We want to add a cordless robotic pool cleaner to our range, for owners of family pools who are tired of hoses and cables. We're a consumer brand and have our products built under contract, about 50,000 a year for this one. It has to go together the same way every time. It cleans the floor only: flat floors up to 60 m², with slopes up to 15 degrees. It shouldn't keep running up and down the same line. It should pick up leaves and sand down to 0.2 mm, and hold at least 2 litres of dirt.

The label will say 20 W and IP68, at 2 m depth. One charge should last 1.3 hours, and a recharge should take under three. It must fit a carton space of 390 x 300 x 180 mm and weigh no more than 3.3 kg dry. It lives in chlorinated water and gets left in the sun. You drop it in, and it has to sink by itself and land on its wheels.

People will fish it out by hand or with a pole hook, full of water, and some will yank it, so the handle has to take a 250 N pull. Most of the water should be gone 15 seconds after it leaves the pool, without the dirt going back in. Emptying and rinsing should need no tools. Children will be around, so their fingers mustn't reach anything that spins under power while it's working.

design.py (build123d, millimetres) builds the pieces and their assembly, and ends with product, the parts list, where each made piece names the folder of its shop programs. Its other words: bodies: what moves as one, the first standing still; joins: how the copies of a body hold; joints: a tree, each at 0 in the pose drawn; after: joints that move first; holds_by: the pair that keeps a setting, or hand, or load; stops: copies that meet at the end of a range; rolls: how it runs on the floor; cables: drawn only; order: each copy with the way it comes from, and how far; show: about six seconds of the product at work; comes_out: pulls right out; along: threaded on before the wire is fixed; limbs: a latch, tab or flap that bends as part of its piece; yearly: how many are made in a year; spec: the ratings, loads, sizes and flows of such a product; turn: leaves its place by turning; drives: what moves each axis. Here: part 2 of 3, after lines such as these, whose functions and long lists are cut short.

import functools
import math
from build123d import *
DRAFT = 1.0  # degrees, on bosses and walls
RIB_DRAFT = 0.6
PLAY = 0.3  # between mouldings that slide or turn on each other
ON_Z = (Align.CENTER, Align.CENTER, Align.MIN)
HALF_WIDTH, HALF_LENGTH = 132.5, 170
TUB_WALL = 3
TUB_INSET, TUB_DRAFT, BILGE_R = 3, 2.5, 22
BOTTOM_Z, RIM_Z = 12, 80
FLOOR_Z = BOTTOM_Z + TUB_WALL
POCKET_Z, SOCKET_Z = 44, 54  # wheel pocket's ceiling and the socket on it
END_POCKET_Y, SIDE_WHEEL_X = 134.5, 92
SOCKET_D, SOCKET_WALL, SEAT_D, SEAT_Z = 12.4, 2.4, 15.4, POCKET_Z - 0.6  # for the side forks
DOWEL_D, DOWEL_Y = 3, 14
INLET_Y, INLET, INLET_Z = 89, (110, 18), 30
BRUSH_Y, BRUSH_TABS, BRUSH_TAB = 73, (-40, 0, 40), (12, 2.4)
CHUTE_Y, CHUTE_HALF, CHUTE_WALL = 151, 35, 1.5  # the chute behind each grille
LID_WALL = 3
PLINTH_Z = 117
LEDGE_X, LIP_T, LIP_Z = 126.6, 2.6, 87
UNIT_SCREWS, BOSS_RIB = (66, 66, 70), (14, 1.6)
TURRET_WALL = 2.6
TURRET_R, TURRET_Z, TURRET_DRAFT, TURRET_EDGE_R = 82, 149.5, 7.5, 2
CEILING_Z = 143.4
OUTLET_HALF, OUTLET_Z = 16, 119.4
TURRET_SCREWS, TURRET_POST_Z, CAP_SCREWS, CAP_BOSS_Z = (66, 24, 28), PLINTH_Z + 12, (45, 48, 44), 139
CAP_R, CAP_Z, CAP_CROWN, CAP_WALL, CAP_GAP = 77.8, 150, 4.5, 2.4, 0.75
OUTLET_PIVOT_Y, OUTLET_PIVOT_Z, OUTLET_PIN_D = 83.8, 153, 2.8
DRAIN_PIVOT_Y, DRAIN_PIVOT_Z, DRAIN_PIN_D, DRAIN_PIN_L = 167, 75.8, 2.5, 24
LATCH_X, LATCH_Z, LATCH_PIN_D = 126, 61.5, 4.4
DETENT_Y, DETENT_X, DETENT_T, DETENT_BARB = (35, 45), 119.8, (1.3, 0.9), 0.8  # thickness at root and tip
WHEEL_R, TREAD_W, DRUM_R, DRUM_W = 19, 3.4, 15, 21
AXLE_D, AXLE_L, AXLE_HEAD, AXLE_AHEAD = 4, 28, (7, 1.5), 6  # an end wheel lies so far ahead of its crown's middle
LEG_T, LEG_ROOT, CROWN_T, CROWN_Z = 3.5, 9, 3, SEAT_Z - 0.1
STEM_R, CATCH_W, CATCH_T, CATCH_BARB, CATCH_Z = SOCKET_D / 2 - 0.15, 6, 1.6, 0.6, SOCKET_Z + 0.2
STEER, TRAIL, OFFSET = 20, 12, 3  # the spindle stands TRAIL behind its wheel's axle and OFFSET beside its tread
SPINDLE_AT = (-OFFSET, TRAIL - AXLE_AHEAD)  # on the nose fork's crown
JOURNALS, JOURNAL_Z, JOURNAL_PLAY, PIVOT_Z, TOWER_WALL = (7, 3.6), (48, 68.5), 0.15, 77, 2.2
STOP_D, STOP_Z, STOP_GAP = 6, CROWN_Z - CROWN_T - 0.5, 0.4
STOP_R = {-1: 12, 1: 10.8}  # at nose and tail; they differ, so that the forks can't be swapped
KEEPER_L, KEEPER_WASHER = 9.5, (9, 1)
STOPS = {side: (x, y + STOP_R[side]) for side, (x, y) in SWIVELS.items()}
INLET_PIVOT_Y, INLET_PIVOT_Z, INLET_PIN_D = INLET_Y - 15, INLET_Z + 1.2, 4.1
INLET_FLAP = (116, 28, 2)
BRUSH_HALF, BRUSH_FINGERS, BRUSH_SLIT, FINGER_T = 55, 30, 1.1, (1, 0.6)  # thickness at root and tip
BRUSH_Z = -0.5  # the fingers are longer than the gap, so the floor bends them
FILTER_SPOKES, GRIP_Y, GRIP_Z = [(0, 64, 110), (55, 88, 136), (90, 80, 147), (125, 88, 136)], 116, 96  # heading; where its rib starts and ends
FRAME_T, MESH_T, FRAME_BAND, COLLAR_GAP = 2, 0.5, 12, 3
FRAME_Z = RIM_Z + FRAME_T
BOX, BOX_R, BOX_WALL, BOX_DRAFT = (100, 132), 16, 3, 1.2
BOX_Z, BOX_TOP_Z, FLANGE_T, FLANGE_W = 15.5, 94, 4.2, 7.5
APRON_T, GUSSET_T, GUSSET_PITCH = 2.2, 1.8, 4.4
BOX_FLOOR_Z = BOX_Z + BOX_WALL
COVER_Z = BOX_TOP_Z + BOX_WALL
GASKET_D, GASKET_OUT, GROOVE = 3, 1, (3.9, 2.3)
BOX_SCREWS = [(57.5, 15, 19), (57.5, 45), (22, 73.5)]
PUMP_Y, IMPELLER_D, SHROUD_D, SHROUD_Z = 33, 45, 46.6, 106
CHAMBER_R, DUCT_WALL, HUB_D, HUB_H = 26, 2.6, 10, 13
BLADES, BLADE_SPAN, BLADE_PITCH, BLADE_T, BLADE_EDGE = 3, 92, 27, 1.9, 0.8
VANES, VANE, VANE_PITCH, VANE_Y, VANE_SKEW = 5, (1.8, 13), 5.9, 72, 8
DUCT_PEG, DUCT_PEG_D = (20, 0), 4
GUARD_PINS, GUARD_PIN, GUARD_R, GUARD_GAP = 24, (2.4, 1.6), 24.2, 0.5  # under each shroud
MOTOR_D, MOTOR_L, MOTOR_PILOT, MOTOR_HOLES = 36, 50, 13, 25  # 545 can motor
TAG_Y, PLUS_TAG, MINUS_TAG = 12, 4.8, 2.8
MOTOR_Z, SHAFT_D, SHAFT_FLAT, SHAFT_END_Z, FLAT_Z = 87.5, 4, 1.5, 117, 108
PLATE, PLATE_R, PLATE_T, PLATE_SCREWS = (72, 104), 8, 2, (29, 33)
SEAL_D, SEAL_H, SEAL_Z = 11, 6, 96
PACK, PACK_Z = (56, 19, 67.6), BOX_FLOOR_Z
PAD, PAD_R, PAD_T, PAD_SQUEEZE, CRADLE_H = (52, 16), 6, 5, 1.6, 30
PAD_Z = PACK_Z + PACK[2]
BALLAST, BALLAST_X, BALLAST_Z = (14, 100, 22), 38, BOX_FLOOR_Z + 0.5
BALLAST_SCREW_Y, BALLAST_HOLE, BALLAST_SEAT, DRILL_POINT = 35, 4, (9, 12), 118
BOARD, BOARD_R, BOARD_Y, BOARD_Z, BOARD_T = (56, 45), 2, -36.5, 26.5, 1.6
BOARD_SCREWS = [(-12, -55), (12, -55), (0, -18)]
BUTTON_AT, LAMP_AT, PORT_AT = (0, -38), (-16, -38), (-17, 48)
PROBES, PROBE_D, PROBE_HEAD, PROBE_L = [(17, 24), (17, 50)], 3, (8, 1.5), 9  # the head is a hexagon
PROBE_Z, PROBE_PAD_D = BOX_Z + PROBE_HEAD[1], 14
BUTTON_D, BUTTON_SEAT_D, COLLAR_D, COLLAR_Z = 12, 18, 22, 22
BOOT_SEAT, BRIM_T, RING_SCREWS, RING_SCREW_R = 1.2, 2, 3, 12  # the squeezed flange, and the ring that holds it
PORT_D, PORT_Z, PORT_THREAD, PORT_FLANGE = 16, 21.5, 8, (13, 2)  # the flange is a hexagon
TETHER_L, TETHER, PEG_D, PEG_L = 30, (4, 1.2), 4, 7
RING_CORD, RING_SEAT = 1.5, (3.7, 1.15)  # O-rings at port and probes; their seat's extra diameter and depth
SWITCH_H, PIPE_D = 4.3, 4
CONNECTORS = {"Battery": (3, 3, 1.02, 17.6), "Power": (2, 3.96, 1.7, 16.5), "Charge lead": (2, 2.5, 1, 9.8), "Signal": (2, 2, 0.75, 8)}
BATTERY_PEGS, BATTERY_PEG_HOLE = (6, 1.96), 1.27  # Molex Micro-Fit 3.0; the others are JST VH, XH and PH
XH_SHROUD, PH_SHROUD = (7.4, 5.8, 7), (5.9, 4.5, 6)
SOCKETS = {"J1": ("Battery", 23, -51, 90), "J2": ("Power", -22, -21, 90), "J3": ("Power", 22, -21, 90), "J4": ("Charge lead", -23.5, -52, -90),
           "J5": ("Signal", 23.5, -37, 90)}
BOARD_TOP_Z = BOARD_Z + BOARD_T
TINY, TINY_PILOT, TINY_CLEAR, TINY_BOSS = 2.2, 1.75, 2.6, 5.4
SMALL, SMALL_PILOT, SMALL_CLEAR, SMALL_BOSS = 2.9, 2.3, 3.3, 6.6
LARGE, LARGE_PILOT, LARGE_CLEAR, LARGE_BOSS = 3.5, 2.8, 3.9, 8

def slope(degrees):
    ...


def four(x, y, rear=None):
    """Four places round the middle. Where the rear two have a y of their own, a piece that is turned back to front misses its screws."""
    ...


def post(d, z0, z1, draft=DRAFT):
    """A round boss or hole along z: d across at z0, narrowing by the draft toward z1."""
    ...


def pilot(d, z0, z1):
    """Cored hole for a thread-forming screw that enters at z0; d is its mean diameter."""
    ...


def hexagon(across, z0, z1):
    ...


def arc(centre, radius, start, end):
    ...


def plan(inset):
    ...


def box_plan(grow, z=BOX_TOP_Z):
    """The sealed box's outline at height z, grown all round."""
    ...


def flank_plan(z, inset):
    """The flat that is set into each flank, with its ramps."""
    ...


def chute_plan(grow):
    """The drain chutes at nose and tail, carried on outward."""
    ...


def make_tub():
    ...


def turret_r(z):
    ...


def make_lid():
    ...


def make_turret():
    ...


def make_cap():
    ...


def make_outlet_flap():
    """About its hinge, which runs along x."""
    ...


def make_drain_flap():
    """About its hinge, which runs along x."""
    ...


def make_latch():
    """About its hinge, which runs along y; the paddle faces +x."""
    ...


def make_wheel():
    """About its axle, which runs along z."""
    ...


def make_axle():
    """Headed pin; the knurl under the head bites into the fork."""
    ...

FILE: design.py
def catch_slab(heading):
    """The drafted slice that two opposite prongs of a fork's stem are cut from."""
    with BuildPart() as slab:
        with BuildSketch(Plane.XY.offset(CROWN_Z - CROWN_T - 1)):
            Rectangle(CATCH_W + 0.3, 30, rotation=heading)
        extrude(amount=20, taper=RIB_DRAFT)
    return slab.part


def catch_windows():
    """Openings in the crown under the two barbs."""
    foot = CROWN_Z - CROWN_T - 1
    with BuildPart() as windows:
        with BuildSketch(Plane.XZ):
            Polygon((STEM_R - 0.16, foot), (STEM_R + 4, foot), (STEM_R + 3.3, CATCH_Z), (STEM_R, CATCH_Z), align=None)
        revolve(axis=Axis.Z)
        add(catch_slab(0), mode=Mode.INTERSECT)
    return windows.part


def fork(ahead):
    """Crown and legs, about the crown's middle and at their height above the floor; the axle lies so far ahead."""
    under, leg_x, front = CROWN_Z - CROWN_T, DRUM_W / 2 + PLAY + LEG_T / 2, max(LEG_ROOT, ahead + 6)
    crown_r = round(math.hypot(leg_x + LEG_T / 2, front) + 0.3, 1)
    with BuildPart() as part:
        with BuildSketch(Plane.XY.offset(under)):
            Circle(crown_r)
        extrude(amount=CROWN_T)
        with BuildPart():
            with BuildSketch(Plane.YZ):
                with Locations((-ahead, WHEEL_R)):
                    Circle(5.5)
                Polygon((-ahead - 5.5, WHEEL_R), (5.5 - ahead, WHEEL_R), (LEG_ROOT, under), (-front, under), align=None)
            extrude(amount=crown_r, both=True)
            with BuildSketch(Plane.XY.offset(under)):
                with Locations((-leg_x, 0), (leg_x, 0)):
                    Rectangle(LEG_T, 30)
            extrude(amount=-30, taper=RIB_DRAFT, mode=Mode.INTERSECT)
        fillet(part.edges().filter_by(Axis.Y).filter_by_position(Axis.Z, under - 0.01, under + 0.01).sort_by(lambda e: abs(e.center().X))[:2], 1.5)
        with BuildSketch(Plane.YZ):
            with Locations((-ahead, WHEEL_R)):
                Circle(AXLE_D / 2 - 0.04)
        extrude(amount=crown_r, both=True, mode=Mode.SUBTRACT)
    return part.part


def stop_slot(stop_r, grow):
    """The way of the tub's stop boss through the nose fork's crown; it touches at the two ends only."""
    short = math.degrees((STOP_GAP - 0.05) / stop_r)
    return Face(Wire(arc(SPINDLE_AT, stop_r, 90 - STEER + short, 90 - short)).offset_2d(STOP_D / 2 + STOP_GAP + grow))


def spindle_core():
    return post(JOURNALS[0] - 3.4, CROWN_Z - CROWN_T, JOURNAL_Z[1] - 7, 2.5)


def make_end_fork(stop_r=STOP_R[-1]):
    """The nose wheel's castor. Running nose first, both end wheels lead their spindles and swing to their stops, and the robot turns away;
    tail first they trail and lie straight. The jets' skew starts each swing, and the wheel's drag, beside the spindle, helps.
    The load rests on the spindle's round tip, and its journals lie 27 apart. With a friction of 0.2 a side force of 6% of the wheel's load turns it;
    the jet gives 10%, and the tread grips with 30%."""
    lower, upper = (d / 2 for d in JOURNALS)
    with BuildPart() as part:
        add(fork(AXLE_AHEAD))
        with BuildSketch(Plane.XY.offset(CROWN_Z - CROWN_T)):
            add(stop_slot(stop_r, 2))
        extrude(amount=CROWN_T)
        with BuildSketch(Plane.XY.offset(CROWN_Z - CROWN_T)):
            add(stop_slot(stop_r, 0))
        extrude(amount=CROWN_T, mode=Mode.SUBTRACT)
        with BuildPart(mode=Mode.PRIVATE) as spindle:
            with BuildSketch(Plane.XZ) as section:
                Polygon((0, CROWN_Z), (lower + 0.5, CROWN_Z), (lower + 0.02, CROWN_Z + 0.5), (lower - 0.03, JOURNAL_Z[0]), (upper + 0.03, JOURNAL_Z[1]),
                        (upper - 0.06, PIVOT_Z), (0, PIVOT_Z), align=None)
                fillet(section.vertices().group_by(Axis.Y)[-1].sort_by(Axis.X)[-1], upper - 0.5)
            revolve(axis=Axis.Z)
        with Locations(SPINDLE_AT):
            add(spindle.part)
            add(spindle_core(), mode=Mode.SUBTRACT)
    return part.part


def make_tail_fork():
    """It swings the other way, so its spindle stands on the other side of the tread"""
    with BuildPart() as part:
        add(mirror(make_end_fork(STOP_R[1]), about=Plane.YZ, mode=Mode.PRIVATE))
    return part.part


def make_side_fork():
    """It pushes into its socket, and two dowels keep it straight."""
    with BuildPart() as part:
        add(fork(0))
        # Stem: two prongs guide, two carry barbs
        with BuildPart():
            with BuildSketch(Plane.XZ):
                Polygon((STEM_R - 1.9, CROWN_Z), (STEM_R + 0.05, CROWN_Z), (STEM_R - 0.06, SOCKET_Z - 1), (STEM_R - 0.6, SOCKET_Z),
                        (STEM_R - 1.75, SOCKET_Z), align=None)
            revolve(axis=Axis.Z)
            add(catch_slab(90), mode=Mode.INTERSECT)
        with BuildPart():
            tip = SOCKET_D / 2 + CATCH_BARB
            with BuildSketch(Plane.XZ):
                Polygon((STEM_R - CATCH_T - 0.15, CROWN_Z), (STEM_R, CROWN_Z), (STEM_R, CATCH_Z), (tip, CATCH_Z), (tip - 0.05, CATCH_Z + 0.6),
                        (STEM_R - 0.5, CATCH_Z + 3.2), (STEM_R - CATCH_T, CATCH_Z + 3.2), align=None)
            revolve(axis=Axis.Z)
            add(catch_slab(0), mode=Mode.INTERSECT)
        add(catch_windows(), mode=Mode.SUBTRACT)
        with Locations((0, -DOWEL_Y), (0, DOWEL_Y)):
            add(post(DOWEL_D, CROWN_Z, POCKET_Z + TUB_WALL))
    return part.part


def make_inlet_flap():
    """About its hinge, which runs along x; the plate lies toward -y."""
    length, width, thick = INLET_FLAP
    under = INLET_Z + 0.05 - INLET_PIVOT_Z
    with BuildPart() as flap:
        with BuildSketch(Plane.XY.offset(under)):
            with Locations((0, 4 - (width + 4) / 2)):
                RectangleRounded(length, width + 4, 2)
        extrude(amount=thick)
        with BuildSketch(Plane.XY.offset(under + thick)):
            with Locations((0, -width / 2)):
                with GridLocations(1, width - 6, 1, 2):
                    Rectangle(length - 10, 1.3)
                with GridLocations(26, 1, 5, 1):
                    Rectangle(1.3, width - 6)
        extrude(amount=2.5)
        with BuildSketch(Plane.YZ.offset(length / 2 - 2)):
            Circle(INLET_PIN_D / 2)
        extrude(amount=6.3)
        # Heels meet the inlet's wall when it stands open
        with BuildSketch(Plane.XY.offset(under)):
            with Locations((20, 3)):
                Rectangle(8, 1.9)
        extrude(amount=-4.4, taper=DRAFT)
        mirror(about=Plane.YZ)
    return flap.part


def make_brush():
    """A row of slender, soft fingers that pulls into three slots of the floor; at its height above the pool's floor, drawn straight.
    Dragged along, both rows together press with about 0.3 N."""
    root = BOTTOM_Z - 2
    with BuildPart() as brush:
        with BuildSketch(Plane.YZ):
            Polygon((0, BRUSH_Z), (FINGER_T[1] / 2, BRUSH_Z), (FINGER_T[0] / 2, root), (2.4, root + 0.5), (2.4, BOTTOM_Z), (0, BOTTOM_Z), align=None)
            mirror(about=Plane.YZ)
        extrude(amount=BRUSH_HALF, both=True)
        with BuildSketch(Plane.XZ):
            with GridLocations(2 * BRUSH_HALF / BRUSH_FINGERS, 1, BRUSH_FINGERS - 1, 1):
                Rectangle(BRUSH_SLIT, 2 * (root - 0.2))
        extrude(amount=3, both=True, mode=Mode.SUBTRACT)
        neck = BRUSH_TAB[1] / 2
        with BuildSketch(*[Plane.YZ.offset(x) for x in BRUSH_TABS]):
            Polygon((0, BOTTOM_Z), (neck, BOTTOM_Z), (neck, FLOOR_Z), (neck + 0.7, FLOOR_Z), (neck + 0.7, FLOOR_Z + 0.6), (0.6, FLOOR_Z + 4),
                    (0, FLOOR_Z + 4), align=None)
            mirror(about=Plane.YZ)
        extrude(amount=BRUSH_TAB[0] / 2, both=True)
    return brush.part


# ---------------------------------------------------------------- filter

def rim_plan(inset):
    """The tub's outline at its rim."""
    with BuildSketch() as rim:
        add(plan(TUB_INSET + inset))
        with PolarLocations(0, 2):
            add(flank_plan(RIM_Z, inset), mode=Mode.SUBTRACT)
    return rim.sketch


@functools.cache
def make_filter_mesh():
    """Polyester mesh of 180 micron"""
    with BuildPart() as mesh:
        with BuildSketch():
            add(rim_plan(TUB_WALL + 3))
            add(box_plan(COLLAR_GAP + 4, RIM_Z), mode=Mode.SUBTRACT)
            add(chute_plan(CHUTE_WALL), mode=Mode.SUBTRACT)
        extrude(amount=MESH_T)
    return mesh.part


def make_filter_frame():
    """Its underside, at z = 0, lies on the tub's rim and the chutes' walls. The lid's ring and the box's apron shut on its top."""
    with BuildPart() as frame:
        with BuildSketch():
            add(rim_plan(0.9))
            with BuildSketch(mode=Mode.SUBTRACT) as panes:
                add(rim_plan(0.9 + FRAME_BAND))
                add(box_plan(13, RIM_Z), mode=Mode.SUBTRACT)
                add(chute_plan(8), mode=Mode.SUBTRACT)
                for heading, _, _ in FILTER_SPOKES:
                    Rectangle(2 * HALF_LENGTH, 7, rotation=heading, mode=Mode.SUBTRACT)
            # Ports let filtered water down into the drain chutes
            with BuildSketch(mode=Mode.SUBTRACT):
                add(chute_plan(0))
                add(rim_plan(TUB_WALL + 4), mode=Mode.INTERSECT)
        extrude(amount=FRAME_T)
        # A lip finds the tub; it leaves room for the chutes
        with BuildPart():
            with BuildSketch():
                add(rim_plan(TUB_WALL + 0.4))
            extrude(amount=-4, taper=6)
            with BuildSketch(Plane.XY.offset(-4)):
                add(rim_plan(TUB_WALL + 2.4))
            extrude(amount=4, taper=2, mode=Mode.SUBTRACT)
            with BuildSketch(Plane.XY.offset(-4)):
                Rectangle(2 * (CHUTE_HALF + CHUTE_WALL + 1.5), 3 * HALF_LENGTH)
            extrude(amount=4, taper=5, mode=Mode.SUBTRACT)
        # A short collar stiffens the opening; it stands well clear of the box
        with BuildSketch():
            add(box_plan(COLLAR_GAP + 2, RIM_Z))
        extrude(amount=-3, taper=2)
        with BuildSketch(Plane.XY.offset(FRAME_T)):
            add(box_plan(COLLAR_GAP, FRAME_Z))
        extrude(amount=-6, taper=BOX_DRAFT, mode=Mode.SUBTRACT)
        with BuildSketch(Plane.XY.offset(FRAME_T)):
            add(box_plan(COLLAR_GAP + 0.6, FRAME_Z))
        extrude(amount=-1.2, taper=35, mode=Mode.SUBTRACT)
        # Ribs on the spokes, and two grips
        with BuildSketch(Plane.XY.offset(FRAME_T)):
            for heading, start, end in FILTER_SPOKES:
                with PolarLocations((start + end) / 2, 2, start_angle=heading):
                    Rectangle(end - start, 1.6)
        extrude(amount=4, taper=DRAFT)
        with BuildSketch(Plane.XY.offset(FRAME_T)):
            with Locations((0, -GRIP_Y), (0, GRIP_Y)):
                SlotOverall(30, 2.4, rotation=90)
        extrude(amount=GRIP_Z - FRAME_Z, taper=DRAFT)
        add(make_filter_mesh(), mode=Mode.SUBTRACT)
    return frame.part


# ---------------------------------------------------------------- pumps

def passage(grow):
    """One pump's chamber and the nozzle that runs forward from it."""
    radius, mouth = CHAMBER_R + grow, Vector(OUTLET_HALF + grow, PUMP_Y - TURRET_R - 4)
    turn = math.degrees(math.atan2(mouth.Y, mouth.X) + math.acos(radius / mouth.length))
    bowl = arc((0, 0), radius, turn, 180 - turn)
    nozzle = Wire.make_polygon([bowl @ 1, (-mouth.X, mouth.Y), mouth, bowl @ 0], close=False)
    return Face(Wire([bowl, *nozzle.edges()])).translate((0, -PUMP_Y, 0))


def make_duct():
    """Two opposed passages, open at the top, each with the shroud of its impeller"""
    with BuildPart() as duct:
        with BuildSketch(Plane.XY.offset(OUTLET_Z)):
            with PolarLocations(0, 2):
                add(passage(DUCT_WALL))
        extrude(amount=CEILING_Z - OUTLET_Z, taper=RIB_DRAFT)
        with BuildSketch(Plane.XY.offset(CEILING_Z)):
            with PolarLocations(0, 2):
                add(passage(0.25))
        extrude(amount=OUTLET_Z - CEILING_Z, taper=RIB_DRAFT, mode=Mode.SUBTRACT)
        # Vanes under 5 apart keep a child's finger from the impeller. They turn both jets toward -x, so that the thrust passes
        # beside the middle: its moment swings the end wheels at each reversal, and holds them on their stops
        with BuildSketch(Plane.XY.offset(OUTLET_Z)):
            with Locations(((VANE[1] - VANE[0]) / 2 * slope(VANE_SKEW), -VANE_Y)):
                with GridLocations(VANE_PITCH, 1, VANES, 1):
                    SlotOverall(VANE[1], VANE[0], rotation=90 - VANE_SKEW)
            mirror(about=Plane.XZ)
        extrude(amount=CEILING_Z - OUTLET_Z - PLAY, taper=RIB_DRAFT)
        with BuildSketch(Plane.XY.offset(PLINTH_Z)):
            with PolarLocations(0, 2):
                add(passage(DUCT_WALL + 2))
            Rectangle(2 * (CHAMBER_R + DUCT_WALL + 2), 2 * PUMP_Y)
        extrude(amount=OUTLET_Z - PLINTH_Z)
        add(post(2 * (turret_r(SHROUD_Z) - TURRET_WALL - 0.2), SHROUD_Z, CAP_Z, TURRET_DRAFT), mode=Mode.INTERSECT)
        with Locations((0, -PUMP_Y), (0, PUMP_Y)):
            add(post(SHROUD_D + 4.6, PLINTH_Z, SHROUD_Z, RIB_DRAFT))
            add(post(SHROUD_D + 0.3, SHROUD_Z, OUTLET_Z, RIB_DRAFT), mode=Mode.SUBTRACT)
            add(post(SHROUD_D + 2, SHROUD_Z, SHROUD_Z + 2, 30), mode=Mode.SUBTRACT)
        # This peg has its hole on one side of the lid only
        with Locations(DUCT_PEG):
            add(post(DUCT_PEG_D, PLINTH_Z + 1, PLINTH_Z - 2.5))
    return duct.part


def screw_band(inner, outer, below, above, span, belly=0):
    """A stretch of the blades' helix, from below its middle to above it. Between a blade's two edges both faces swell by belly."""
    sections = []
    for step in range(7):
        angle = span * (step / 6 - 0.5)
        z = HUB_H / 2 - BLADE_PITCH * angle / 360
        swell = belly * (1 - (2 * angle / BLADE_SPAN) ** 2)
        low, high = z - below - swell, z + above + swell
        corners = [(inner, 0, low), (outer, 0, low), (outer, 0, high), (inner, 0, high)]
        sections.append(Wire.make_polygon(corners).rotate(Axis.Z, angle))
    return Solid.make_loft(sections)


def make_impeller():
    """A three-bladed propeller on a D bore. Its blades are lenses in section, thin at both edges"""
    with BuildPart() as blade:
        with BuildSketch() as outline:
            Circle(IMPELLER_D / 2)
            edge = Vector(IMPELLER_D, 0).rotate(Axis.Z, BLADE_SPAN / 2)
            Polygon((0, 0), (edge.X, -edge.Y), (edge.X, edge.Y), align=None, mode=Mode.INTERSECT)
            fillet(outline.vertices().sort_by(Axis.Y)[0], 4)
            fillet(outline.vertices().sort_by(Axis.Y)[-1], 7)
        extrude(amount=HUB_H)
        add(screw_band(HUB_D / 2 - 1, IMPELLER_D / 2 + 2, BLADE_EDGE / 2, BLADE_EDGE / 2, BLADE_SPAN + 10, belly=(BLADE_T - BLADE_EDGE) / 2),
            mode=Mode.INTERSECT)
    with BuildPart() as impeller:
        add(post(HUB_D, HUB_H / 2, 0, RIB_DRAFT))
        add(post(HUB_D, HUB_H / 2, HUB_H, RIB_DRAFT))
        with PolarLocations(0, BLADES):
            add(blade.part)
        with BuildSketch():
            Circle(SHAFT_D / 2 + 0.12)
        extrude(amount=FLAT_Z + 0.3 - SHROUD_Z, taper=RIB_DRAFT, mode=Mode.SUBTRACT)
        with BuildSketch():
            Circle(SHAFT_D / 2 + 0.12)
            with Locations((SHAFT_FLAT + 0.12, 0)):
                Rectangle(2, SHAFT_D + 1, align=(Align.MIN, Align.CENTER), mode=Mode.SUBTRACT)
        extrude(amount=SHAFT_END_Z - SHROUD_Z, taper=RIB_DRAFT, mode=Mode.SUBTRACT)
        add(post(SHAFT_D + 1, 0, 0.6, 45), mode=Mode.SUBTRACT)
        add(post(2.2, 0, HUB_H, 0), mode=Mode.SUBTRACT)
    return impeller.part


def make_motor():
    """Can, magnets, brushes and bearings of a 545 motor; its face is z = 0. The wide tag, toward -y, is plus."""
    with BuildPart() as motor:
        add(post(MOTOR_D, 0, -MOTOR_L, 0))
        fillet(motor.edges().filter_by(GeomType.CIRCLE), 1)
        add(post(MOTOR_PILOT, 0, 4.5, 0))
        add(post(10, -MOTOR_L, -MOTOR_L - 3, 0))
        for y, width in ((-TAG_Y, PLUS_TAG), (TAG_Y, MINUS_TAG)):
            with Locations((0, y, -MOTOR_L - 2)):
                Box(width, 0.5, 4)
        add(post(SHAFT_D + 0.04, 5, -MOTOR_L - 2, 0), mode=Mode.SUBTRACT)
        add(post(24, -7, 9 - MOTOR_L, 0), mode=Mode.SUBTRACT)
        with Locations((-MOTOR_HOLES / 2, 0), (MOTOR_HOLES / 2, 0)):
            add(post(3, 0, -5, 0), mode=Mode.SUBTRACT)
    return motor.part


def make_motor_rotor():
    """Armature on a long stainless shaft, with a flat and an M2 hole in its end."""
    end = SHAFT_END_Z - MOTOR_Z
    with BuildPart() as rotor:
        add(post(SHAFT_D, end, -MOTOR_L - 1.5, 0))
        chamfer(rotor.edges().sort_by(Axis.Z)[-1], 0.3)
        add(post(23, -7.1, 9.1 - MOTOR_L, 0))
        with Locations((SHAFT_FLAT, 0, FLAT_Z - MOTOR_Z)):
            Box(2, SHAFT_D, end, align=(Align.MIN, Align.CENTER, Align.MIN), mode=Mode.SUBTRACT)
        add(post(2, end, end - 7, 0), mode=Mode.SUBTRACT)
    return rotor.part


def make_shaft_seal():
    """Two lips with grease between them; its open side faces the water, which presses it onto its shoulder."""
    with BuildPart() as seal:
        with BuildSketch(Plane.XZ):
            r, lip = SEAL_D / 2, SHAFT_D / 2
            Polygon((lip + 0.4, 0), (r, 0), (r, SEAL_H), (r - 1.2, SEAL_H), (r - 1.2, 1.8), (lip + 1.5, 1.8), (lip + 1.2, 5.2), (lip + 0.4, 5.2),
                    (lip - 0.15, 4.4), (lip + 0.7, 1.6), (lip - 0.05, 0.4), align=None)
        revolve(axis=Axis.Z)
    return seal.part


def make_motor_plate():
    """Carries both motors, so that no screw passes through the cover; the battery's pad reaches through its window"""
    with BuildPart() as plate:
        with BuildSketch():
            RectangleRounded(*PLATE, PLATE_R)
            RectangleRounded(PAD[0] + 4, PAD[1] + 4, PAD_R + 2, mode=Mode.SUBTRACT)
            with Locations((0, -PUMP_Y), (0, PUMP_Y)):
                Circle(MOTOR_PILOT / 2 + 0.1, mode=Mode.SUBTRACT)
            with Locations(*four(MOTOR_HOLES / 2, PUMP_Y), *four(*PLATE_SCREWS)):
                Circle(SMALL_CLEAR / 2, mode=Mode.SUBTRACT)
        extrude(amount=PLATE_T)
    return plate.part


# ---------------------------------------------------------------- sealed unit

def box_screws():
    return [place for screw in BOX_SCREWS for place in four(*screw)]


def flange_plan():
    with BuildSketch() as flange:
        add(box_plan(FLANGE_W))
        with Locations(*box_screws()):
            Circle(SMALL_BOSS / 2 + 0.4)
    return flange.sketch


def ballast_seat():
    """A drilled seat in the ballast; its cone centres the bar on its boss"""
    r, depth = BALLAST_SEAT[0] / 2, BALLAST_SEAT[1]
    with BuildPart() as seat:
        with BuildSketch(Plane.XZ):
            Polygon((0, -1), (r, -1), (r, depth), (0, depth + r / slope(DRILL_POINT / 2)), align=None)
        revolve(axis=Axis.Z)
    return seat.part

def make_box():
    """The dry room for motors, battery and board"""
    with BuildPart() as box:
        with BuildSketch(Plane.XY.offset(BOX_TOP_Z)):
            add(box_plan(0))
        extrude(amount=BOX_Z - BOX_TOP_Z, taper=BOX_DRAFT)
        fillet(box.edges().group_by(Axis.Z)[0], 3)
        # An apron hangs from the flange and ties the screw bosses together. It shuts on the filter's frame, so that no water passes the mesh by
        with BuildPart():
            with BuildSketch(Plane.XY.offset(BOX_TOP_Z)):
                add(box_plan(FLANGE_W))
            extrude(amount=FRAME_Z - BOX_TOP_Z, taper=DRAFT)
            with BuildSketch(Plane.XY.offset(FRAME_Z)):
                add(box_plan(FLANGE_W - APRON_T))
            extrude(amount=BOX_TOP_Z - FLANGE_T - FRAME_Z, taper=DRAFT, mode=Mode.SUBTRACT)
        # Two gussets carry each boss's pull under the gasket's groove to the wall
        with BuildSketch(Plane.XY.offset(BOX_TOP_Z - 1)):
            for x, y in box_screws():
                with Locations(Pos(x, y) * Rot(0, 0, (0 if x > 0 else 180) if abs(x) > BOX[0] / 2 else math.copysign(90, y))):
                    with Locations((-FLANGE_W / 2 - 1.2, 0)):
                        with GridLocations(1, GUSSET_PITCH, 1, 2):
                            Rectangle(FLANGE_W, GUSSET_T)
        extrude(amount=FRAME_Z + 2 - BOX_TOP_Z, taper=RIB_DRAFT)
        with Locations(*box_screws()):
            add(post(SMALL_BOSS + 0.8, BOX_TOP_Z, FRAME_Z))
            add(pilot(SMALL_PILOT, BOX_TOP_Z, FRAME_Z), mode=Mode.SUBTRACT)
        with BuildSketch(Plane.XY.offset(BOX_TOP_Z)):
            add(box_plan(-BOX_WALL))
        extrude(amount=BOX_FLOOR_Z - BOX_TOP_Z, taper=BOX_DRAFT, mode=Mode.SUBTRACT)
        with BuildSketch(Plane.XY.offset(BOX_TOP_Z)):
            add(box_plan(GASKET_OUT + GROOVE[0] / 2))
            add(box_plan(GASKET_OUT - GROOVE[0] / 2), mode=Mode.SUBTRACT)
        extrude(amount=-GROOVE[1], mode=Mode.SUBTRACT)
        # Battery cradle
        with BuildSketch(Plane.XY.offset(BOX_FLOOR_Z)):
            RectangleRounded(PACK[0] + 5.2, PACK[1] + 5.2, 3)
        extrude(amount=CRADLE_H, taper=RIB_DRAFT)
        with BuildSketch(Plane.XY.offset(BOX_FLOOR_Z + CRADLE_H)):
            RectangleRounded(PACK[0] + 1.2, PACK[1] + 1.2, 1)
        extrude(amount=-CRADLE_H, taper=RIB_DRAFT, mode=Mode.SUBTRACT)
        # Bosses for board and ballast
        with Locations(*BOARD_SCREWS):
            add(post(SMALL_BOSS, BOX_FLOOR_Z, BOARD_Z))
            add(pilot(SMALL_PILOT, BOARD_Z, BOARD_Z - 8.6), mode=Mode.SUBTRACT)
        boss_z = BALLAST_Z + BALLAST_SEAT[1] + 1.4
        with Locations(*four(BALLAST_X, BALLAST_SCREW_Y)):
            add(post(LARGE_BOSS, BOX_FLOOR_Z, boss_z) & ballast_seat().translate((0, 0, BALLAST_Z)))
            add(pilot(LARGE_PILOT, boss_z, BOX_FLOOR_Z), mode=Mode.SUBTRACT)
        # Button, lamp, charge port and probes pass through the floor
        with Locations(BUTTON_AT):
            add(post(COLLAR_D + 0.2, BOX_FLOOR_Z, COLLAR_Z))
            with PolarLocations(RING_SCREW_R, RING_SCREWS):
                add(post(TINY_BOSS, BOX_FLOOR_Z, COLLAR_Z))
                add(pilot(TINY_PILOT, COLLAR_Z, COLLAR_Z - 4.8), mode=Mode.SUBTRACT)
            add(post(BUTTON_SEAT_D + 0.12, COLLAR_Z, BOX_FLOOR_Z), mode=Mode.SUBTRACT)
            add(post(BUTTON_D, BOX_Z, BOX_FLOOR_Z, 0), mode=Mode.SUBTRACT)
        with Locations(LAMP_AT):
            add(post(PIPE_D + 0.1, BOX_Z, BOX_FLOOR_Z, 0), mode=Mode.SUBTRACT)
        # Hexagon pockets hold the socket and the probes while their nuts are tightened
        with Locations(PORT_AT):
            add(post(PORT_D + 2 * BOX_WALL, BOX_FLOOR_Z, PORT_Z + BOX_WALL))
            add(post(PORT_D + 0.1, BOX_Z, PORT_Z - PORT_FLANGE[1], RIB_DRAFT), mode=Mode.SUBTRACT)
            add(hexagon(PORT_FLANGE[0] + 0.2, PORT_Z - PORT_FLANGE[1], PORT_Z), mode=Mode.SUBTRACT)
            add(post(PORT_THREAD + RING_SEAT[0], PORT_Z, PORT_Z + RING_SEAT[1], 0), mode=Mode.SUBTRACT)
            add(post(PORT_THREAD + 0.2, PORT_Z, PORT_Z + BOX_WALL, 0), mode=Mode.SUBTRACT)
            # Blind boss for the peg of the plug's tether
            with Locations((0, -TETHER_L)):
                add(post(PEG_D + 4.4, BOX_FLOOR_Z, BOX_Z + PEG_L + 3))
                add(pilot(PEG_D, BOX_Z, BOX_Z + PEG_L + 0.6), mode=Mode.SUBTRACT)
        with Locations(*PROBES):
            add(post(PROBE_PAD_D, BOX_FLOOR_Z, PROBE_Z + BOX_WALL))
            add(hexagon(PROBE_HEAD[0] + 0.2, BOX_Z, PROBE_Z), mode=Mode.SUBTRACT)
            add(post(PROBE_D + RING_SEAT[0], PROBE_Z, PROBE_Z + RING_SEAT[1], 0), mode=Mode.SUBTRACT)
            add(post(PROBE_D + 0.2, PROBE_Z, PROBE_Z + BOX_WALL, 0), mode=Mode.SUBTRACT)
    return box.part


def make_box_cover():
    """Closes the box, carries motors and shaft seals, and hangs from the lid by four ears"""
    plate_top, tower_top = MOTOR_Z + PLATE_T, SEAL_Z + SEAL_H + 0.5
    with BuildPart() as cover:
        with BuildSketch(Plane.XY.offset(BOX_TOP_Z)):
            add(flange_plan())
            for x, y in four(*UNIT_SCREWS):
                SlotCenterPoint((x * 0.82, y * 0.92), (x, y), 16)
        extrude(amount=BOX_WALL)
        # Lip that finds the box
        with BuildSketch(Plane.XY.offset(BOX_TOP_Z)):
            add(box_plan(-BOX_WALL - PLAY))
            add(box_plan(-BOX_WALL - PLAY - 1.8), mode=Mode.SUBTRACT)
        extrude(amount=-2.8)
        chamfer(cover.faces().sort_by(Axis.Z)[0].outer_wire().edges(), 0.6)
        # Three ribs bear on the battery's pad
        with BuildSketch(Plane.XY.offset(BOX_TOP_Z)):
            with GridLocations(1, 5, 1, 3):
                SlotOverall(PAD[0] - 6, 1.8)
        extrude(amount=PAD_Z + PAD_T - PAD_SQUEEZE - BOX_TOP_Z, taper=DRAFT)
        # Ribs against the water's pressure
        with BuildSketch(Plane.XY.offset(COVER_Z)):
            add(box_plan(-2))
            add(box_plan(-3.8), mode=Mode.SUBTRACT)
            Rectangle(BOX[0] - 6, 1.8)
            for x, y in four(*UNIT_SCREWS):
                SlotCenterPoint((x * 0.825, y * 0.92), (x * 0.92, y * 0.96), 1.8)
            with Locations(*four(*UNIT_SCREWS)):
                Circle(LARGE_BOSS / 2 + 2)
                Circle(LARGE_BOSS / 2 + 0.2, mode=Mode.SUBTRACT)
        extrude(amount=2.8)
        with Locations(*box_screws()):
            add(post(SMALL_CLEAR, BOX_TOP_Z, COVER_Z, 0), mode=Mode.SUBTRACT)
        with Locations(*four(*UNIT_SCREWS)):
            add(post(LARGE_CLEAR, BOX_TOP_Z, COVER_Z, 0), mode=Mode.SUBTRACT)
        # Blind bosses for the motor plate
        with Locations(*four(*PLATE_SCREWS)):
            add(post(SMALL_BOSS, BOX_TOP_Z, plate_top))
            add(post(SMALL_BOSS, COVER_Z, COVER_Z + 3))
            add(pilot(SMALL_PILOT, plate_top, plate_top + 8.2), mode=Mode.SUBTRACT)
        # Each motor's pilot below, and a tower for its shaft seal above
        with Locations((0, -PUMP_Y), (0, PUMP_Y)):
            add(post(MOTOR_PILOT + 4.2, BOX_TOP_Z, plate_top + 0.3))
            add(post(MOTOR_PILOT + 0.15, plate_top, BOX_TOP_Z, RIB_DRAFT), mode=Mode.SUBTRACT)
            add(post(SEAL_D + 5, COVER_Z, tower_top))
            add(post(SEAL_D - 0.1, tower_top, SEAL_Z, RIB_DRAFT), mode=Mode.SUBTRACT)
            add(post(SEAL_D + 0.7, tower_top, tower_top - 1, 40), mode=Mode.SUBTRACT)
            add(post(SHAFT_D + 1.5, BOX_TOP_Z, SEAL_Z, 0), mode=Mode.SUBTRACT)
        # Pins under each shroud keep fingers from the impeller when the lid is off
        with BuildSketch(Plane.XY.offset(COVER_Z)):
            with Locations((0, -PUMP_Y), (0, PUMP_Y)):
                with PolarLocations(GUARD_R, GUARD_PINS, start_angle=180 / GUARD_PINS):
                    Rectangle(*GUARD_PIN)
        extrude(amount=SHROUD_Z - GUARD_GAP - COVER_Z, taper=RIB_DRAFT)
    return cover.part


def make_gasket():
    """A round cord in the box's outline, drawn unsqueezed"""
    with BuildPart() as gasket:
        path = box_plan(GASKET_OUT).wire()
        with BuildSketch(Plane(path @ 0, z_dir=path % 0)):
            Circle(GASKET_D / 2)
        sweep(path=path)
    return gasket.part


def make_button_boot():
    """Its flange lies on the box's floor at z = 0; the stem ends 0.2 short of the switch. Under 2 m of water it presses with 1 N of the 5 N needed"""
    r, top = BUTTON_D / 2 - 0.2, BOARD_Z - SWITCH_H - 0.2 - BOX_FLOOR_Z
    with BuildPart() as boot:
        with BuildSketch(Plane.XZ) as section:
            Polygon((0, -3.3), (r, -3.3), (r, 0), (BUTTON_SEAT_D / 2 - 0.4, 0), (BUTTON_SEAT_D / 2 - 0.4, 1.5), (r - 0.8, 1.5), (r - 0.9, -2.3),
                    (2, -2.3), (1.8, top), (0, top), align=None)
            fillet(section.vertices().group_by(Axis.Y)[0].sort_by(Axis.X)[-1], 0.8)
        revolve(axis=Axis.Z)
    return boot.part


def make_boot_ring():
    """Three screws draw its brim onto the collar's top, at z = 0. Its spigot then squeezes the boot's flange by a fifth"""
    bore, spigot, foot = BUTTON_D / 2, BUTTON_SEAT_D / 2 - 0.08, BOX_FLOOR_Z + BOOT_SEAT - COLLAR_Z
    with BuildPart() as ring:
        with BuildSketch():
            Circle(COLLAR_D / 2)
            with PolarLocations(RING_SCREW_R - 2, RING_SCREWS):
                SlotCenterToCenter(4, TINY_BOSS + 1.6)
            with PolarLocations(RING_SCREW_R, RING_SCREWS):
                Circle(TINY_CLEAR / 2, mode=Mode.SUBTRACT)
        extrude(amount=BRIM_T)
        add(post(2 * spigot, 0, foot))
        chamfer(ring.edges().sort_by(Axis.Z)[0], 0.3)
        add(post(2 * bore + 1, BRIM_T, foot, 6), mode=Mode.SUBTRACT)
    return ring.part


def make_light_pipe():
    """Its collar lies on the box's floor at z = 0"""
    with BuildPart() as pipe:
        add(post(PIPE_D, 0, -BOX_WALL, 0))
        add(post(PIPE_D + 3, 0, 1.5, 0))
        add(post(PIPE_D - 0.4, 1.5, BOARD_Z - 1.5 - BOX_FLOOR_Z))
        chamfer(pipe.edges().sort_by(Axis.Z)[0], 0.3)
    return pipe.part


def make_port_plug():
    """Its flange lies under the box at z = 0; the port squeezes its bead by a sixth. A strap with a barbed peg keeps it on the box"""
    r, peg = PORT_D / 2, PEG_D / 2
    with BuildPart() as plug:
        with BuildSketch(Plane.XZ):
            Polygon((0, -1.6), (r + 2, -1.6), (r + 2, 0), (r, 0), (r, 1.3), (r + 0.5, 1.9), (r + 0.5, 2.5), (r - 0.5, 3.8), (r - 2, 3.8), (r - 2.1, 0.4),
                    (0, 0.4), align=None)
        revolve(axis=Axis.Z)
        with BuildSketch():
            with Locations((r + 2, 0)):
                SlotOverall(14, 8)
        extrude(amount=-1.6)
        with BuildSketch():
            Rectangle(TETHER[0], TETHER_L, align=(Align.CENTER, Align.MAX))
            with Locations((0, -TETHER_L)):
                Circle(PEG_D)
        extrude(amount=-TETHER[1])
        with BuildSketch(Plane.XZ.offset(TETHER_L)):
            Polygon((0, 0), (peg, 0), (peg, 2), (peg + 0.4, 2.2), (peg, 4.2), (peg + 0.35, 4.4), (peg - 0.5, PEG_L), (0, PEG_L), align=None)
        revolve(axis=Axis((0, -TETHER_L, 0), (0, 0, 1)))
    return plug.part


def make_charge_socket():
    """Potted socket for a 5.5 x 2.1 barrel plug; its flange bears at z = 0. The charger's plug is the angled kind, 15 high:
    it lies under the box 4 clear of the ground, so the robot charges on its wheels."""
    with BuildPart() as socket:
        add(hexagon(PORT_FLANGE[0], -PORT_FLANGE[1], 0))
        add(post(PORT_THREAD, 0, 8, 0))
        add(post(6.5, 8, 10, 0))
        with Locations((-1.6, 0, 11.5), (1.6, 0, 11.5)):
            Box(0.5, 2.4, 3)
        add(post(5.7, -PORT_FLANGE[1], 7, 0), mode=Mode.SUBTRACT)
        add(post(2, -1, 7, 0))
    return socket.part


def make_probe():
    """Hexagon-headed M3 stud that senses water; its head bears at z = 0"""
    across, height = PROBE_HEAD
    with BuildPart() as probe:
        add(hexagon(across, -height, 0))
        add(post(across, -height, 0, -60), mode=Mode.INTERSECT)
        add(post(PROBE_D, 0, PROBE_L, 0))
        chamfer(probe.edges().sort_by(Axis.Z)[-1], 0.35)
    return probe.part


def make_ring_terminal():
    with BuildPart() as terminal:
        with BuildSketch():
            Circle(2.8)
            Rectangle(8, 2.6, align=(Align.MIN, Align.CENTER))
            Circle(1.6, mode=Mode.SUBTRACT)
        extrude(amount=0.6)
        with Locations((6.5, 0, 0)):
            Box(3, 2.6, 2.2, align=ON_Z)
    return terminal.part


def make_battery():
    """Three upright 18650 cells in a sleeve, with their protection board."""
    with BuildPart() as pack:
        with BuildSketch():
            SlotOverall(*PACK[:2])
        extrude(amount=PACK[2])
        with Locations((0, -PACK[1] / 2, PACK[2] - 16)):
            Box(PACK[0] - 8, 6, 18)
    return pack.part


def make_battery_pad():
    """Sticks on the pack, and the cover squeezes it by a third; drawn unsqueezed"""
    with BuildPart() as pad:
        with BuildSketch():
            RectangleRounded(*PAD, PAD_R)
        extrude(amount=PAD_T)
    return pad.part


def make_ballast():
    """Sits low over its bosses, so that the robot sinks upright, with about half a kilogram on its wheels"""
    with BuildPart() as bar:
        Box(*BALLAST, align=ON_Z)
        with Locations((0, -BALLAST_SCREW_Y, BALLAST[2]), (0, BALLAST_SCREW_Y, BALLAST[2])):
            Hole(BALLAST_HOLE / 2)
        with Locations((0, -BALLAST_SCREW_Y), (0, BALLAST_SCREW_Y)):
            add(ballast_seat(), mode=Mode.SUBTRACT)
    return bar.part


def make_control_board():
    with BuildPart() as board:
        with BuildSketch():
            RectangleRounded(*BOARD, BOARD_R)
            with Locations(*[(x, y - BOARD_Y) for x, y in BOARD_SCREWS]):
                Circle(3.2 / 2, mode=Mode.SUBTRACT)
            for kind, x, y, heading in SOCKETS.values():
                pins, pitch, hole, _ = CONNECTORS[kind]
                with Locations(Pos(x, y - BOARD_Y) * Rot(0, 0, heading)):
                    with GridLocations(pitch, 1, pins, 1):
                        Circle(hole / 2, mode=Mode.SUBTRACT)
                    if kind == "Battery":
                        with Locations(*[(side * BATTERY_PEGS[0], BATTERY_PEGS[1]) for side in (-1, 1)]):
                            Circle(BATTERY_PEG_HOLE / 2, mode=Mode.SUBTRACT)
        extrude(amount=BOARD_T)
    return board.part


def make_tact_switch():
    with BuildPart() as switch:
        Box(6, 6, 3.5, align=ON_Z)
        Cylinder(1.75, SWITCH_H, align=ON_Z)
    return switch.part


def make_battery_socket():
    """Molex Micro-Fit 43650-0315, with two pegs and a catch; the pins lie along x."""
    pins, pitch, _, _ = CONNECTORS["Battery"]
    with BuildPart() as socket:
        Box(9.65, 3.9, 9.9, align=ON_Z)
        with Locations((0, BATTERY_PEGS[1] - 0.1, 0)):
            Box(12.65, 1.2, 3, align=ON_Z)
        with Locations((0, -2.6, 6.5)):
            Box(1.4, 1.4, 2, align=ON_Z)
        with Locations(*[(side * BATTERY_PEGS[0], BATTERY_PEGS[1]) for side in (-1, 1)]):
            add(post(BATTERY_PEG_HOLE - 0.1, 0, -3, 0))
        with GridLocations(pitch, 1, pins, 1):
            with Locations((0, 0, 3)):
                Box(2.5, 2.5, 7, align=ON_Z, mode=Mode.SUBTRACT)
            Box(0.64, 0.64, 3.2, align=(Align.CENTER, Align.CENTER, Align.MAX))
    return socket.part


def make_battery_plug():
    """Molex Micro-Fit 43645-0300, as it sits in its socket."""
    pins, pitch, _, height = CONNECTORS["Battery"]
    with BuildPart() as plug:
        with Locations((0, 0, 9.9)):
            Box(9.85, 4, height - 9.9, align=ON_Z)
        with Locations((0, 0, 3.6)):
            with GridLocations(pitch, 1, pins, 1):
                Box(2.54, 2.54, 6.3, align=ON_Z)
    return plug.part


def make_power_socket():
    """JST B2P-VH; the pins lie along x."""
    pins, pitch, _, _ = CONNECTORS["Power"]
    with BuildPart() as socket:
        with Locations((0, -0.55, 0)):
            Box(7.9, 8.5, 3.2, align=ON_Z)
        with Locations((0, 3, 0)):
            Box(5.5, 1.4, 9.4, align=ON_Z)
        with Locations((0, 0, -3.7)):
            with GridLocations(pitch, 1, pins, 1):
                Box(1.14, 1.14, 14.6, align=ON_Z)
    return socket.part


def make_power_plug():
    """JST VHR-2N, as it sits on its socket."""
    pins, pitch, _, height = CONNECTORS["Power"]
    with BuildPart() as plug:
        with Locations((0, -1.1, 3.2)):
            Box(7.9, 6.7, height - 3.2, align=ON_Z)
        with GridLocations(pitch, 1, pins, 1):
            Box(1.1, 1.1, 11.5, align=ON_Z, mode=Mode.SUBTRACT)
    return plug.part


def shrouded_socket(kind, length, width, height, pin):
    """A JST header with a slot for its plug's key; the pins lie along x."""
    pins, pitch, _, _ = CONNECTORS[kind]
    with BuildPart() as socket:
        with Locations((0, -0.5, 0)):
            Box(length, width, height, align=ON_Z)
        with Locations((0, -0.5, 2)):
            Box(length - 1.6, width - 1.6, height, align=ON_Z, mode=Mode.SUBTRACT)
        with Locations((0, width / 2 - 0.9, 3)):
            Box(1.6, 1, height, align=ON_Z, mode=Mode.SUBTRACT)
        with Locations((0, 0, -3.4)):
            with GridLocations(pitch, 1, pins, 1):
                Box(pin, pin, 3.4, align=ON_Z)
    return socket.part


def keyed_plug(kind, length, width):
    """It sits in the header of that length and width."""
    with BuildPart() as plug:
        with Locations((0, -0.5, 2)):
            Box(length - 1.56, width - 1.56, CONNECTORS[kind][3] - 2, align=ON_Z)
        with Locations((0, width / 2 - 1, 3.2)):
            Box(1.4, 0.6, 4.5, align=ON_Z)
    return plug.part


def make_charge_lead_socket():
    """JST B2B-XH-A"""
    return shrouded_socket("Charge lead", *XH_SHROUD, 0.64)


def make_charge_lead_plug():
    """JST XHP-2"""
    return keyed_plug("Charge lead", *XH_SHROUD[:2])


def make_signal_socket():
    """JST B2B-PH-K"""
    return shrouded_socket("Signal", *PH_SHROUD, 0.5)


def make_signal_plug():
    """JST PHR-2"""
    return keyed_plug("Signal", *PH_SHROUD[:2])


# ---------------------------------------------------------------- standard parts

def pan_screw(d, length, head_d, head_h, point):
    with BuildPart() as screw:
        Cylinder(head_d / 2, head_h, align=ON_Z)
        fillet(screw.edges().sort_by(Axis.Z)[-1], head_h * 0.5)
        add(post(d, 0, point - length, 0))
        add(post(d, point - length, -length, 25))
        with Locations((0, 0, head_h)):
            Box(head_d * 0.55, d * 0.2, head_h, mode=Mode.SUBTRACT)
            Box(d * 0.2, head_d * 0.55, head_h, mode=Mode.SUBTRACT)
    return screw.part


def tapping_screw(d, length):
    return pan_screw(d, length, 1.9 * d, 0.83 * d, 0.8 * d)


def make_keeper_screw():
    """Tapping screw with a large captive washer, which bears at z = 0."""
    with BuildPart() as screw:
        Cylinder(KEEPER_WASHER[0] / 2, KEEPER_WASHER[1], align=ON_Z)
        with Locations((0, 0, KEEPER_WASHER[1])):
            add(tapping_screw(SMALL, KEEPER_L))
    return screw.part


def nut(d, across, height):
    with BuildPart() as part:
        with BuildSketch():
            RegularPolygon(across / 2, 6, major_radius=False)
            Circle(d / 2, mode=Mode.SUBTRACT)
        extrude(amount=height)
    return part.part


def o_ring(bore):
    with BuildPart() as ring:
        Torus((bore + RING_CORD) / 2, RING_CORD / 2)
    return ring.part


if __name__ == "__main__":
    both_ends = [Rot(0, 0, 0), Rot(0, 0, 180)]
    up = Rot(180, 0, 0)  # for screws that go in from below
    pumps = [end * Pos(0, -PUMP_Y) for end in both_ends]  # each motor's plus tag points to its own end
    end_forks = [Pos(0, -END_POCKET_Y), Pos(0, END_POCKET_Y)]
    side_forks = [end * Pos(SIDE_WHEEL_X, 0) for end in both_ends]
    hubs = [place * Pos(0, -ahead, WHEEL_R) * Rot(0, 90, 0) for places, ahead in ((end_forks, AXLE_AHEAD), (side_forks, 0)) for place in places]
    on_board = {name: Pos(x, y, BOARD_TOP_Z) * Rot(0, 0, heading) for name, (_, x, y, heading) in SOCKETS.items()}
    outlet_flap, drain_flap, inlet_flap, latch, brush = make_outlet_flap(), make_drain_flap(), make_inlet_flap(), make_latch(), make_brush()
    wheel, axle, side_fork, keeper = make_wheel(), make_axle(), make_side_fork(), make_keeper_screw()
    motor, rotor, impeller, seal = make_motor(), make_motor_rotor(), make_impeller(), make_shaft_seal()
    probe, terminal, ballast = make_probe(), make_ring_terminal(), make_ballast()
    power_socket, power_plug = make_power_socket(), make_power_plug()
    short_screw, box_screw, lid_screw, long_screw = tapping_screw(SMALL, 9.5), tapping_screw(SMALL, 13), tapping_screw(LARGE, 13), tapping_screw(LARGE, 19)
    ring_screw = tapping_screw(TINY, 6.5)
    motor_screw, impeller_screw = pan_screw(3, 6, 5.6, 2.4, 0.4), pan_screw(2, 8, 4, 1.6, 0.3)
    hinge_pin, probe_nut, probe_ring = Cylinder(DRAIN_PIN_D / 2, DRAIN_PIN_L, align=ON_Z), nut(PROBE_D, 5.5, 4), o_ring(PROBE_D)
    short_screws = [*[Pos(x, y, BOARD_TOP_Z) for x, y in BOARD_SCREWS], *[Pos(x, y, MOTOR_Z) * up for x, y in four(*PLATE_SCREWS)],
                    *[Pos(x, y, CAP_BOSS_Z - 2.2) * up for x, y in four(*CAP_SCREWS)]]
    lid_screws = [*[Pos(x, y, PLINTH_Z - LID_WALL) * up for x, y in four(*TURRET_SCREWS)], *[Pos(x, y, BOX_TOP_Z) * up for x, y in four(*UNIT_SCREWS)]]
    assembly = Compound(children=[
        Location() * make_tub(),  # Tub-1
        end_forks[0] * make_end_fork(),  # End fork-1
        end_forks[1] * make_tail_fork(),  # Tail fork-1
        *[Pos(x, y, STOP_Z) * up * keeper for x, y in STOPS.values()],  # Keeper screw
        *[place * side_fork for place in side_forks],  # Side fork
        *[hub * wheel for hub in hubs],  # Wheel
        *[hub * Pos(0, 0, AXLE_L / 2 + 0.1) * axle for hub in hubs],  # Axle
        *[end * Pos(0, -BRUSH_Y) * brush for end in both_ends],  # Brush
        *[end * Pos(0, -INLET_PIVOT_Y, INLET_PIVOT_Z) * inlet_flap for end in both_ends],  # Inlet flap
        *[end * Pos(-DRAIN_PIN_L / 2, -DRAIN_PIVOT_Y, DRAIN_PIVOT_Z) * Rot(0, 90, 0) * hinge_pin for end in both_ends],  # Hinge pin
        *[end * Pos(0, -DRAIN_PIVOT_Y, DRAIN_PIVOT_Z) * drain_flap for end in both_ends],  # Drain flap
        *[end * Pos(LATCH_X, 0, LATCH_Z) * latch for end in both_ends],  # Latch
        Pos(0, 0, RIM_Z) * make_filter_frame(),  # Filter frame-1
        Pos(0, 0, RIM_Z) * make_filter_mesh(),  # Filter mesh-1
        Location() * make_lid(),  # Lid-1
        Location() * make_duct(),  # Duct-1
        Location() * make_turret(),  # Turret-1
        Location() * make_cap(),  # Cap-1
        *[end * Pos(0, -OUTLET_PIVOT_Y, OUTLET_PIVOT_Z) * outlet_flap for end in both_ends],  # Outlet flap
        Location() * make_box(),  # Box-1
        Pos(0, 0, BOX_TOP_Z - GROOVE[1] / 2) * make_gasket(),  # Gasket-1
        Location() * make_box_cover(),  # Box cover-1
        Pos(0, 0, MOTOR_Z) * make_motor_plate(),  # Motor plate-1
        *[pump * Pos(0, 0, MOTOR_Z) * motor for pump in pumps],  # Motor
        *[pump * Pos(0, 0, MOTOR_Z) * rotor for pump in pumps],  # Motor rotor
        *[pump * Pos(0, 0, SEAL_Z) * seal for pump in pumps],  # Shaft seal
        *[pump * Pos(0, 0, SHROUD_Z) * impeller for pump in pumps],  # Impeller
        *[pump * Pos(0, 0, SHROUD_Z + HUB_H) * impeller_screw for pump in pumps],  # Impeller screw
        *[Pos(x, y, MOTOR_Z + PLATE_T) * motor_screw for x, y in four(MOTOR_HOLES / 2, PUMP_Y)],  # Motor screw
        Pos(0, 0, PACK_Z) * make_battery(),  # Battery-1
        Pos(0, 0, PAD_Z) * make_battery_pad(),  # Battery pad-1
        *[end * Pos(BALLAST_X, 0, BALLAST_Z) * ballast for end in both_ends],  # Ballast
        Pos(0, BOARD_Y, BOARD_Z) * make_control_board(),  # Control board-1
        Pos(*BUTTON_AT, BOARD_Z) * up * make_tact_switch(),  # Tact switch-1
        on_board["J1"] * make_battery_socket(),  # Battery socket-1
        on_board["J1"] * make_battery_plug(),  # Battery plug-1
        *[on_board[name] * power_socket for name in ("J2", "J3")],  # Power socket
        *[on_board[name] * power_plug for name in ("J2", "J3")],  # Power plug
        on_board["J4"] * make_charge_lead_socket(),  # Charge lead socket-1
        on_board["J4"] * make_charge_lead_plug(),  # Charge lead plug-1
        on_board["J5"] * make_signal_socket(),  # Signal socket-1
        on_board["J5"] * make_signal_plug(),  # Signal plug-1
        Pos(*BUTTON_AT, BOX_FLOOR_Z) * make_button_boot(),  # Button boot-1
        Pos(*BUTTON_AT, COLLAR_Z) * make_boot_ring(),  # Boot ring-1
        *[Pos(*BUTTON_AT, COLLAR_Z + BRIM_T) * place * ring_screw for place in PolarLocations(RING_SCREW_R, RING_SCREWS)],  # Ring screw
        Pos(*LAMP_AT, BOX_FLOOR_Z) * make_light_pipe(),  # Light pipe-1
        Pos(*PORT_AT, PORT_Z) * make_charge_socket(),  # Charge socket-1
        Pos(*PORT_AT, PORT_Z + RING_SEAT[1] / 2) * o_ring(PORT_THREAD),  # Socket O-ring-1
        Pos(*PORT_AT, PORT_Z + BOX_WALL) * nut(PORT_THREAD, 13, 4),  # Socket nut-1
        Pos(*PORT_AT, BOX_Z) * make_port_plug(),  # Port plug-1
        *[Pos(x, y, PROBE_Z) * probe for x, y in PROBES],  # Probe
        *[Pos(x, y, PROBE_Z + RING_SEAT[1] / 2) * probe_ring for x, y in PROBES],  # Probe O-ring
        *[Pos(x, y, PROBE_Z + BOX_WALL) * terminal for x, y in PROBES],  # Ring terminal
        *[Pos(x, y, PROBE_Z + BOX_WALL + 0.6) * probe_nut for x, y in PROBES],  # Probe nut
        *[place * short_screw for place in short_screws],  # Short screw
        *[Pos(x, y, COVER_Z) * box_screw for x, y in box_screws()],  # Box screw
        *[place * lid_screw for place in lid_screws],  # Lid screw
        *[Pos(x, y, BALLAST_Z + BALLAST[2]) * long_screw for x, y in four(BALLAST_X, BALLAST_SCREW_Y)],  # Ballast screw
    ])


def copies(name, last, first=1):
    return [f"{name}-{n}" for n in range(first, last + 1)]


def made(name, material, finish):
    return {name: {"folder": name.lower().replace(" ", "_"), "material": material, "finish": finish}}


def put(names, way=None, travel=30):
    return {"put": [names] if isinstance(names, str) else names, **({"from": way, "travel": travel} if way else {})}


def hinge(name, on, at, axis, **more):
    return {"name": name, "type": "hinge", "on": on, "moves": name, "at": at, "axis": axis, **more}


def wire(d, colour, *way):
    return {"d": d, "finish": f"{colour} plastic", "through": [["lid", list(point), list(heading)] for point, heading in way]}


def plug_top(reference, pin):
    """Where a wire goes down into a plug."""
    kind, x, y, heading = SOCKETS[reference]
    pins, pitch, _, height = CONNECTORS[kind]
    return (x, y + math.copysign(pitch, heading) * (pin - (pins + 1) / 2), BOARD_TOP_Z + height), DOWN


UP, DOWN, FORWARD, BACK, RIGHT, LEFT = [0, 0, 1], [0, 0, -1], [0, -1, 0], [0, 1, 0], [1, 0, 0], [-1, 0, 0]
ENDS = [(1, "front", -1), (2, "rear", 1)]  # copy, name, and the side of y that it is on
SIDES = [(1, "right", 1), (2, "left", -1)]
FORKS = ["End fork-1", "Tail fork-1", "Side fork-1", "Side fork-2"]  # in the order of their wheels
LEADS = [("Battery", 1), ("Power", 1), ("Power", 2), ("Charge lead", 1), ("Signal", 1)]
HEADERS, PLUGS = ([f"{kind} {part}-{n}" for kind, n in LEADS] for part in ("socket", "plug"))
TAG_Z, LEAD_Y, LEAD_Z = MOTOR_Z - MOTOR_L - 2.5, -PACK[1] / 2 - 3, PACK_Z + PACK[2] - 16
LATCH_OPEN, OUTLET_OPEN, INLET_OPEN, DRAIN_OPEN = 173, 70, 60, 48  # an open latch hangs down on the flank
DETENT_ROOT, DETENT_Z, DETENT_LIFT = 1.2, LIP_Z + DETENT_T[0] / 2 - LATCH_Z, 4.5
MOTOR_NAME = "brushed DC motor RS-545 12 V 20 W, 4000 rpm, 4 mm stainless shaft, suppressed by chokes and capacitors in its end cap"
DARK, BLACK, GREY = "#363636 plastic", "#262626 plastic", "#8c8c8c plastic"
TOP = ["Lid-1", "Duct-1", "Turret-1", "Cap-1", "Box-1", "Gasket-1", "Box cover-1", "Motor plate-1", "Battery-1", "Control board-1", "Tact switch-1",
       "Button boot-1", "Boot ring-1", "Light pipe-1", "Charge socket-1", "Socket O-ring-1", "Socket nut-1", "Port plug-1", *HEADERS, *PLUGS,
       *[copy for name, count in {"Motor": 2, "Shaft seal": 2, "Motor screw": 4, "Battery pad": 1, "Ballast": 2,
                                  "Probe": 2, "Probe O-ring": 2, "Ring terminal": 2, "Probe nut": 2, "Ring screw": RING_SCREWS,
                                  "Short screw": 11, "Box screw": 12, "Lid screw": 8, "Ballast screw": 4}.items() for copy in copies(name, count)]]

product = {
    "name": "Cordless robotic pool cleaner",
    "yearly": 50000,
    "pieces": {
        **made("Tub", "ABS", DARK),
        **made("Lid", "PC", "#564b45 smoked clear plastic"),
        **made("Turret", "ASA", "#2b2b2b gloss plastic"),
        **made("Cap", "ASA", "#383838 plastic"),
        **made("Outlet flap", "ASA", "#55cbe2 plastic"),
        **made("Drain flap", "ABS", DARK),
        **made("Latch", "ABS", "#3e3e3e plastic"),
        **made("Wheel", "acetal (POM)", BLACK),
        **made("End fork", "acetal (POM)", BLACK),
        **made("Tail fork", "acetal (POM)", BLACK),
        **made("Side fork", "acetal (POM)", BLACK),
        **made("Axle", "stainless steel 316", "stainless steel"),
        **made("Inlet flap", "PP-GF30", GREY),  # filled, so that it sinks shut
        **made("Brush", "TPE", "black rubber"),
        **made("Filter frame", "PP", "#504a47 plastic"),
        **made("Filter mesh", "fabric", "#6f6660 fabric"),
        **made("Duct", "ABS", BLACK),
        **made("Impeller", "PP-GF30", "white plastic"),
        **made("Box", "PC-ABS", BLACK),
        **made("Box cover", "PC-ABS", BLACK),
        **made("Gasket", "silicone", "#d8622a rubber"),
        **made("Motor plate", "galvanised steel DX51D", "zinc steel"),
        **made("Battery pad", "foam", "black foam"),
        **made("Ballast", "mild steel S235", "zinc steel"),
        **made("Control board", "FR4", "green"),
        **made("Button boot", "silicone", "#55cbe2 rubber"),
        **made("Boot ring", "PC-ABS", BLACK),
        **made("Light pipe", "PC", "clear"),
        **made("Port plug", "silicone", "black rubber"),
        **made("Probe", "stainless steel 316", "stainless steel"),
        "Motor": {"bought": MOTOR_NAME, "material": "steel", "finish": "zinc steel", "grams": 125,
                  "threads": [{"male": False, "d": 3, "pitch": 0.5, "from": [x, 0, 0], "to": [x, 0, -5]} for x in (-MOTOR_HOLES / 2, MOTOR_HOLES / 2)]},
        "Motor rotor": {"bought": MOTOR_NAME, "material": "stainless steel", "finish": "stainless steel", "grams": 60,
                        "threads": [{"male": False, "d": 2, "pitch": 0.4, "from": [0, 0, SHAFT_END_Z - MOTOR_Z], "to": [0, 0, SHAFT_END_Z - MOTOR_Z - 7]}]},
        "Shaft seal": {"bought": "double-lip radial shaft seal TC 4 x 11 x 6 FKM, stainless spring", "material": "rubber FKM",
                       "finish": "brown rubber", "grams": 0.9},
        "Battery": {"bought": "lithium-ion battery pack 3S1P 18650, 10.95 V 2.6 Ah, with protection board and 100k thermistor", "material": "PVC",
                    "finish": "#2a62c8 plastic", "grams": 155},
        "Tact switch": {"bought": "tactile switch 6 x 6 x 4.3 SMD, 5 N", "material": "PA6", "finish": "black plastic", "grams": 0.3},
        **{name: {"bought": kind, "material": "PA6", "finish": f"{colour} plastic", "grams": grams} for name, kind, colour, grams in (
            ("Battery socket", "connector header Molex Micro-Fit 3.0 43650-0315 8.5 A", "black", 0.7),
            ("Battery plug", "connector plug Molex Micro-Fit 3.0 43645-0300 8.5 A", "black", 0.7),
            ("Power socket", "connector header JST B2P-VH 10 A", "white", 0.6), ("Power plug", "connector plug JST VHR-2N 10 A", "white", 0.9),
            ("Charge lead socket", "connector header JST B2B-XH-A 3 A", "white", 0.3), ("Charge lead plug", "connector plug JST XHP-2 3 A", "white", 0.3),
            ("Signal socket", "connector header JST B2B-PH-K 2 A", "white", 0.2), ("Signal plug", "connector plug JST PHR-2 2 A", "white", 0.15))},
        "Keeper screw": {"bought": "tapping screw with large captive washer ISO 10510 ST2.9 x 9.5", "material": "stainless steel 316",
                         "finish": "stainless steel", "grams": 1,
                         "threads": [{"male": True, "d": SMALL, "pitch": -1.1, "from": [0, 0, 0], "to": [0, 0, KEEPER_WASHER[1] - KEEPER_L]}]},
        "Charge socket": {"bought": "potted DC socket 5.5 x 2.1 IP68 3 A, M8 x 1, hexagon flange", "material": "brass", "finish": "nickel", "grams": 4,
                          "threads": [{"male": True, "d": PORT_THREAD, "pitch": 1, "from": [0, 0, 0], "to": [0, 0, 8]}]},
        "Ring terminal": {"bought": "crimp ring terminal M3", "material": "copper", "finish": "tin", "grams": 0.3},
        "Socket nut": {"bought": "ISO4035 M8x1"},  # locked with a bead of neutral silicone, which PC-ABS bears
        "Probe nut": {"bought": "ISO10511 M3", "finish": "stainless steel"},
        "Socket O-ring": {"bought": "ORING 8x1.5", "material": "rubber EPDM"},
        "Probe O-ring": {"bought": "ORING 3x1.5", "material": "rubber EPDM"},
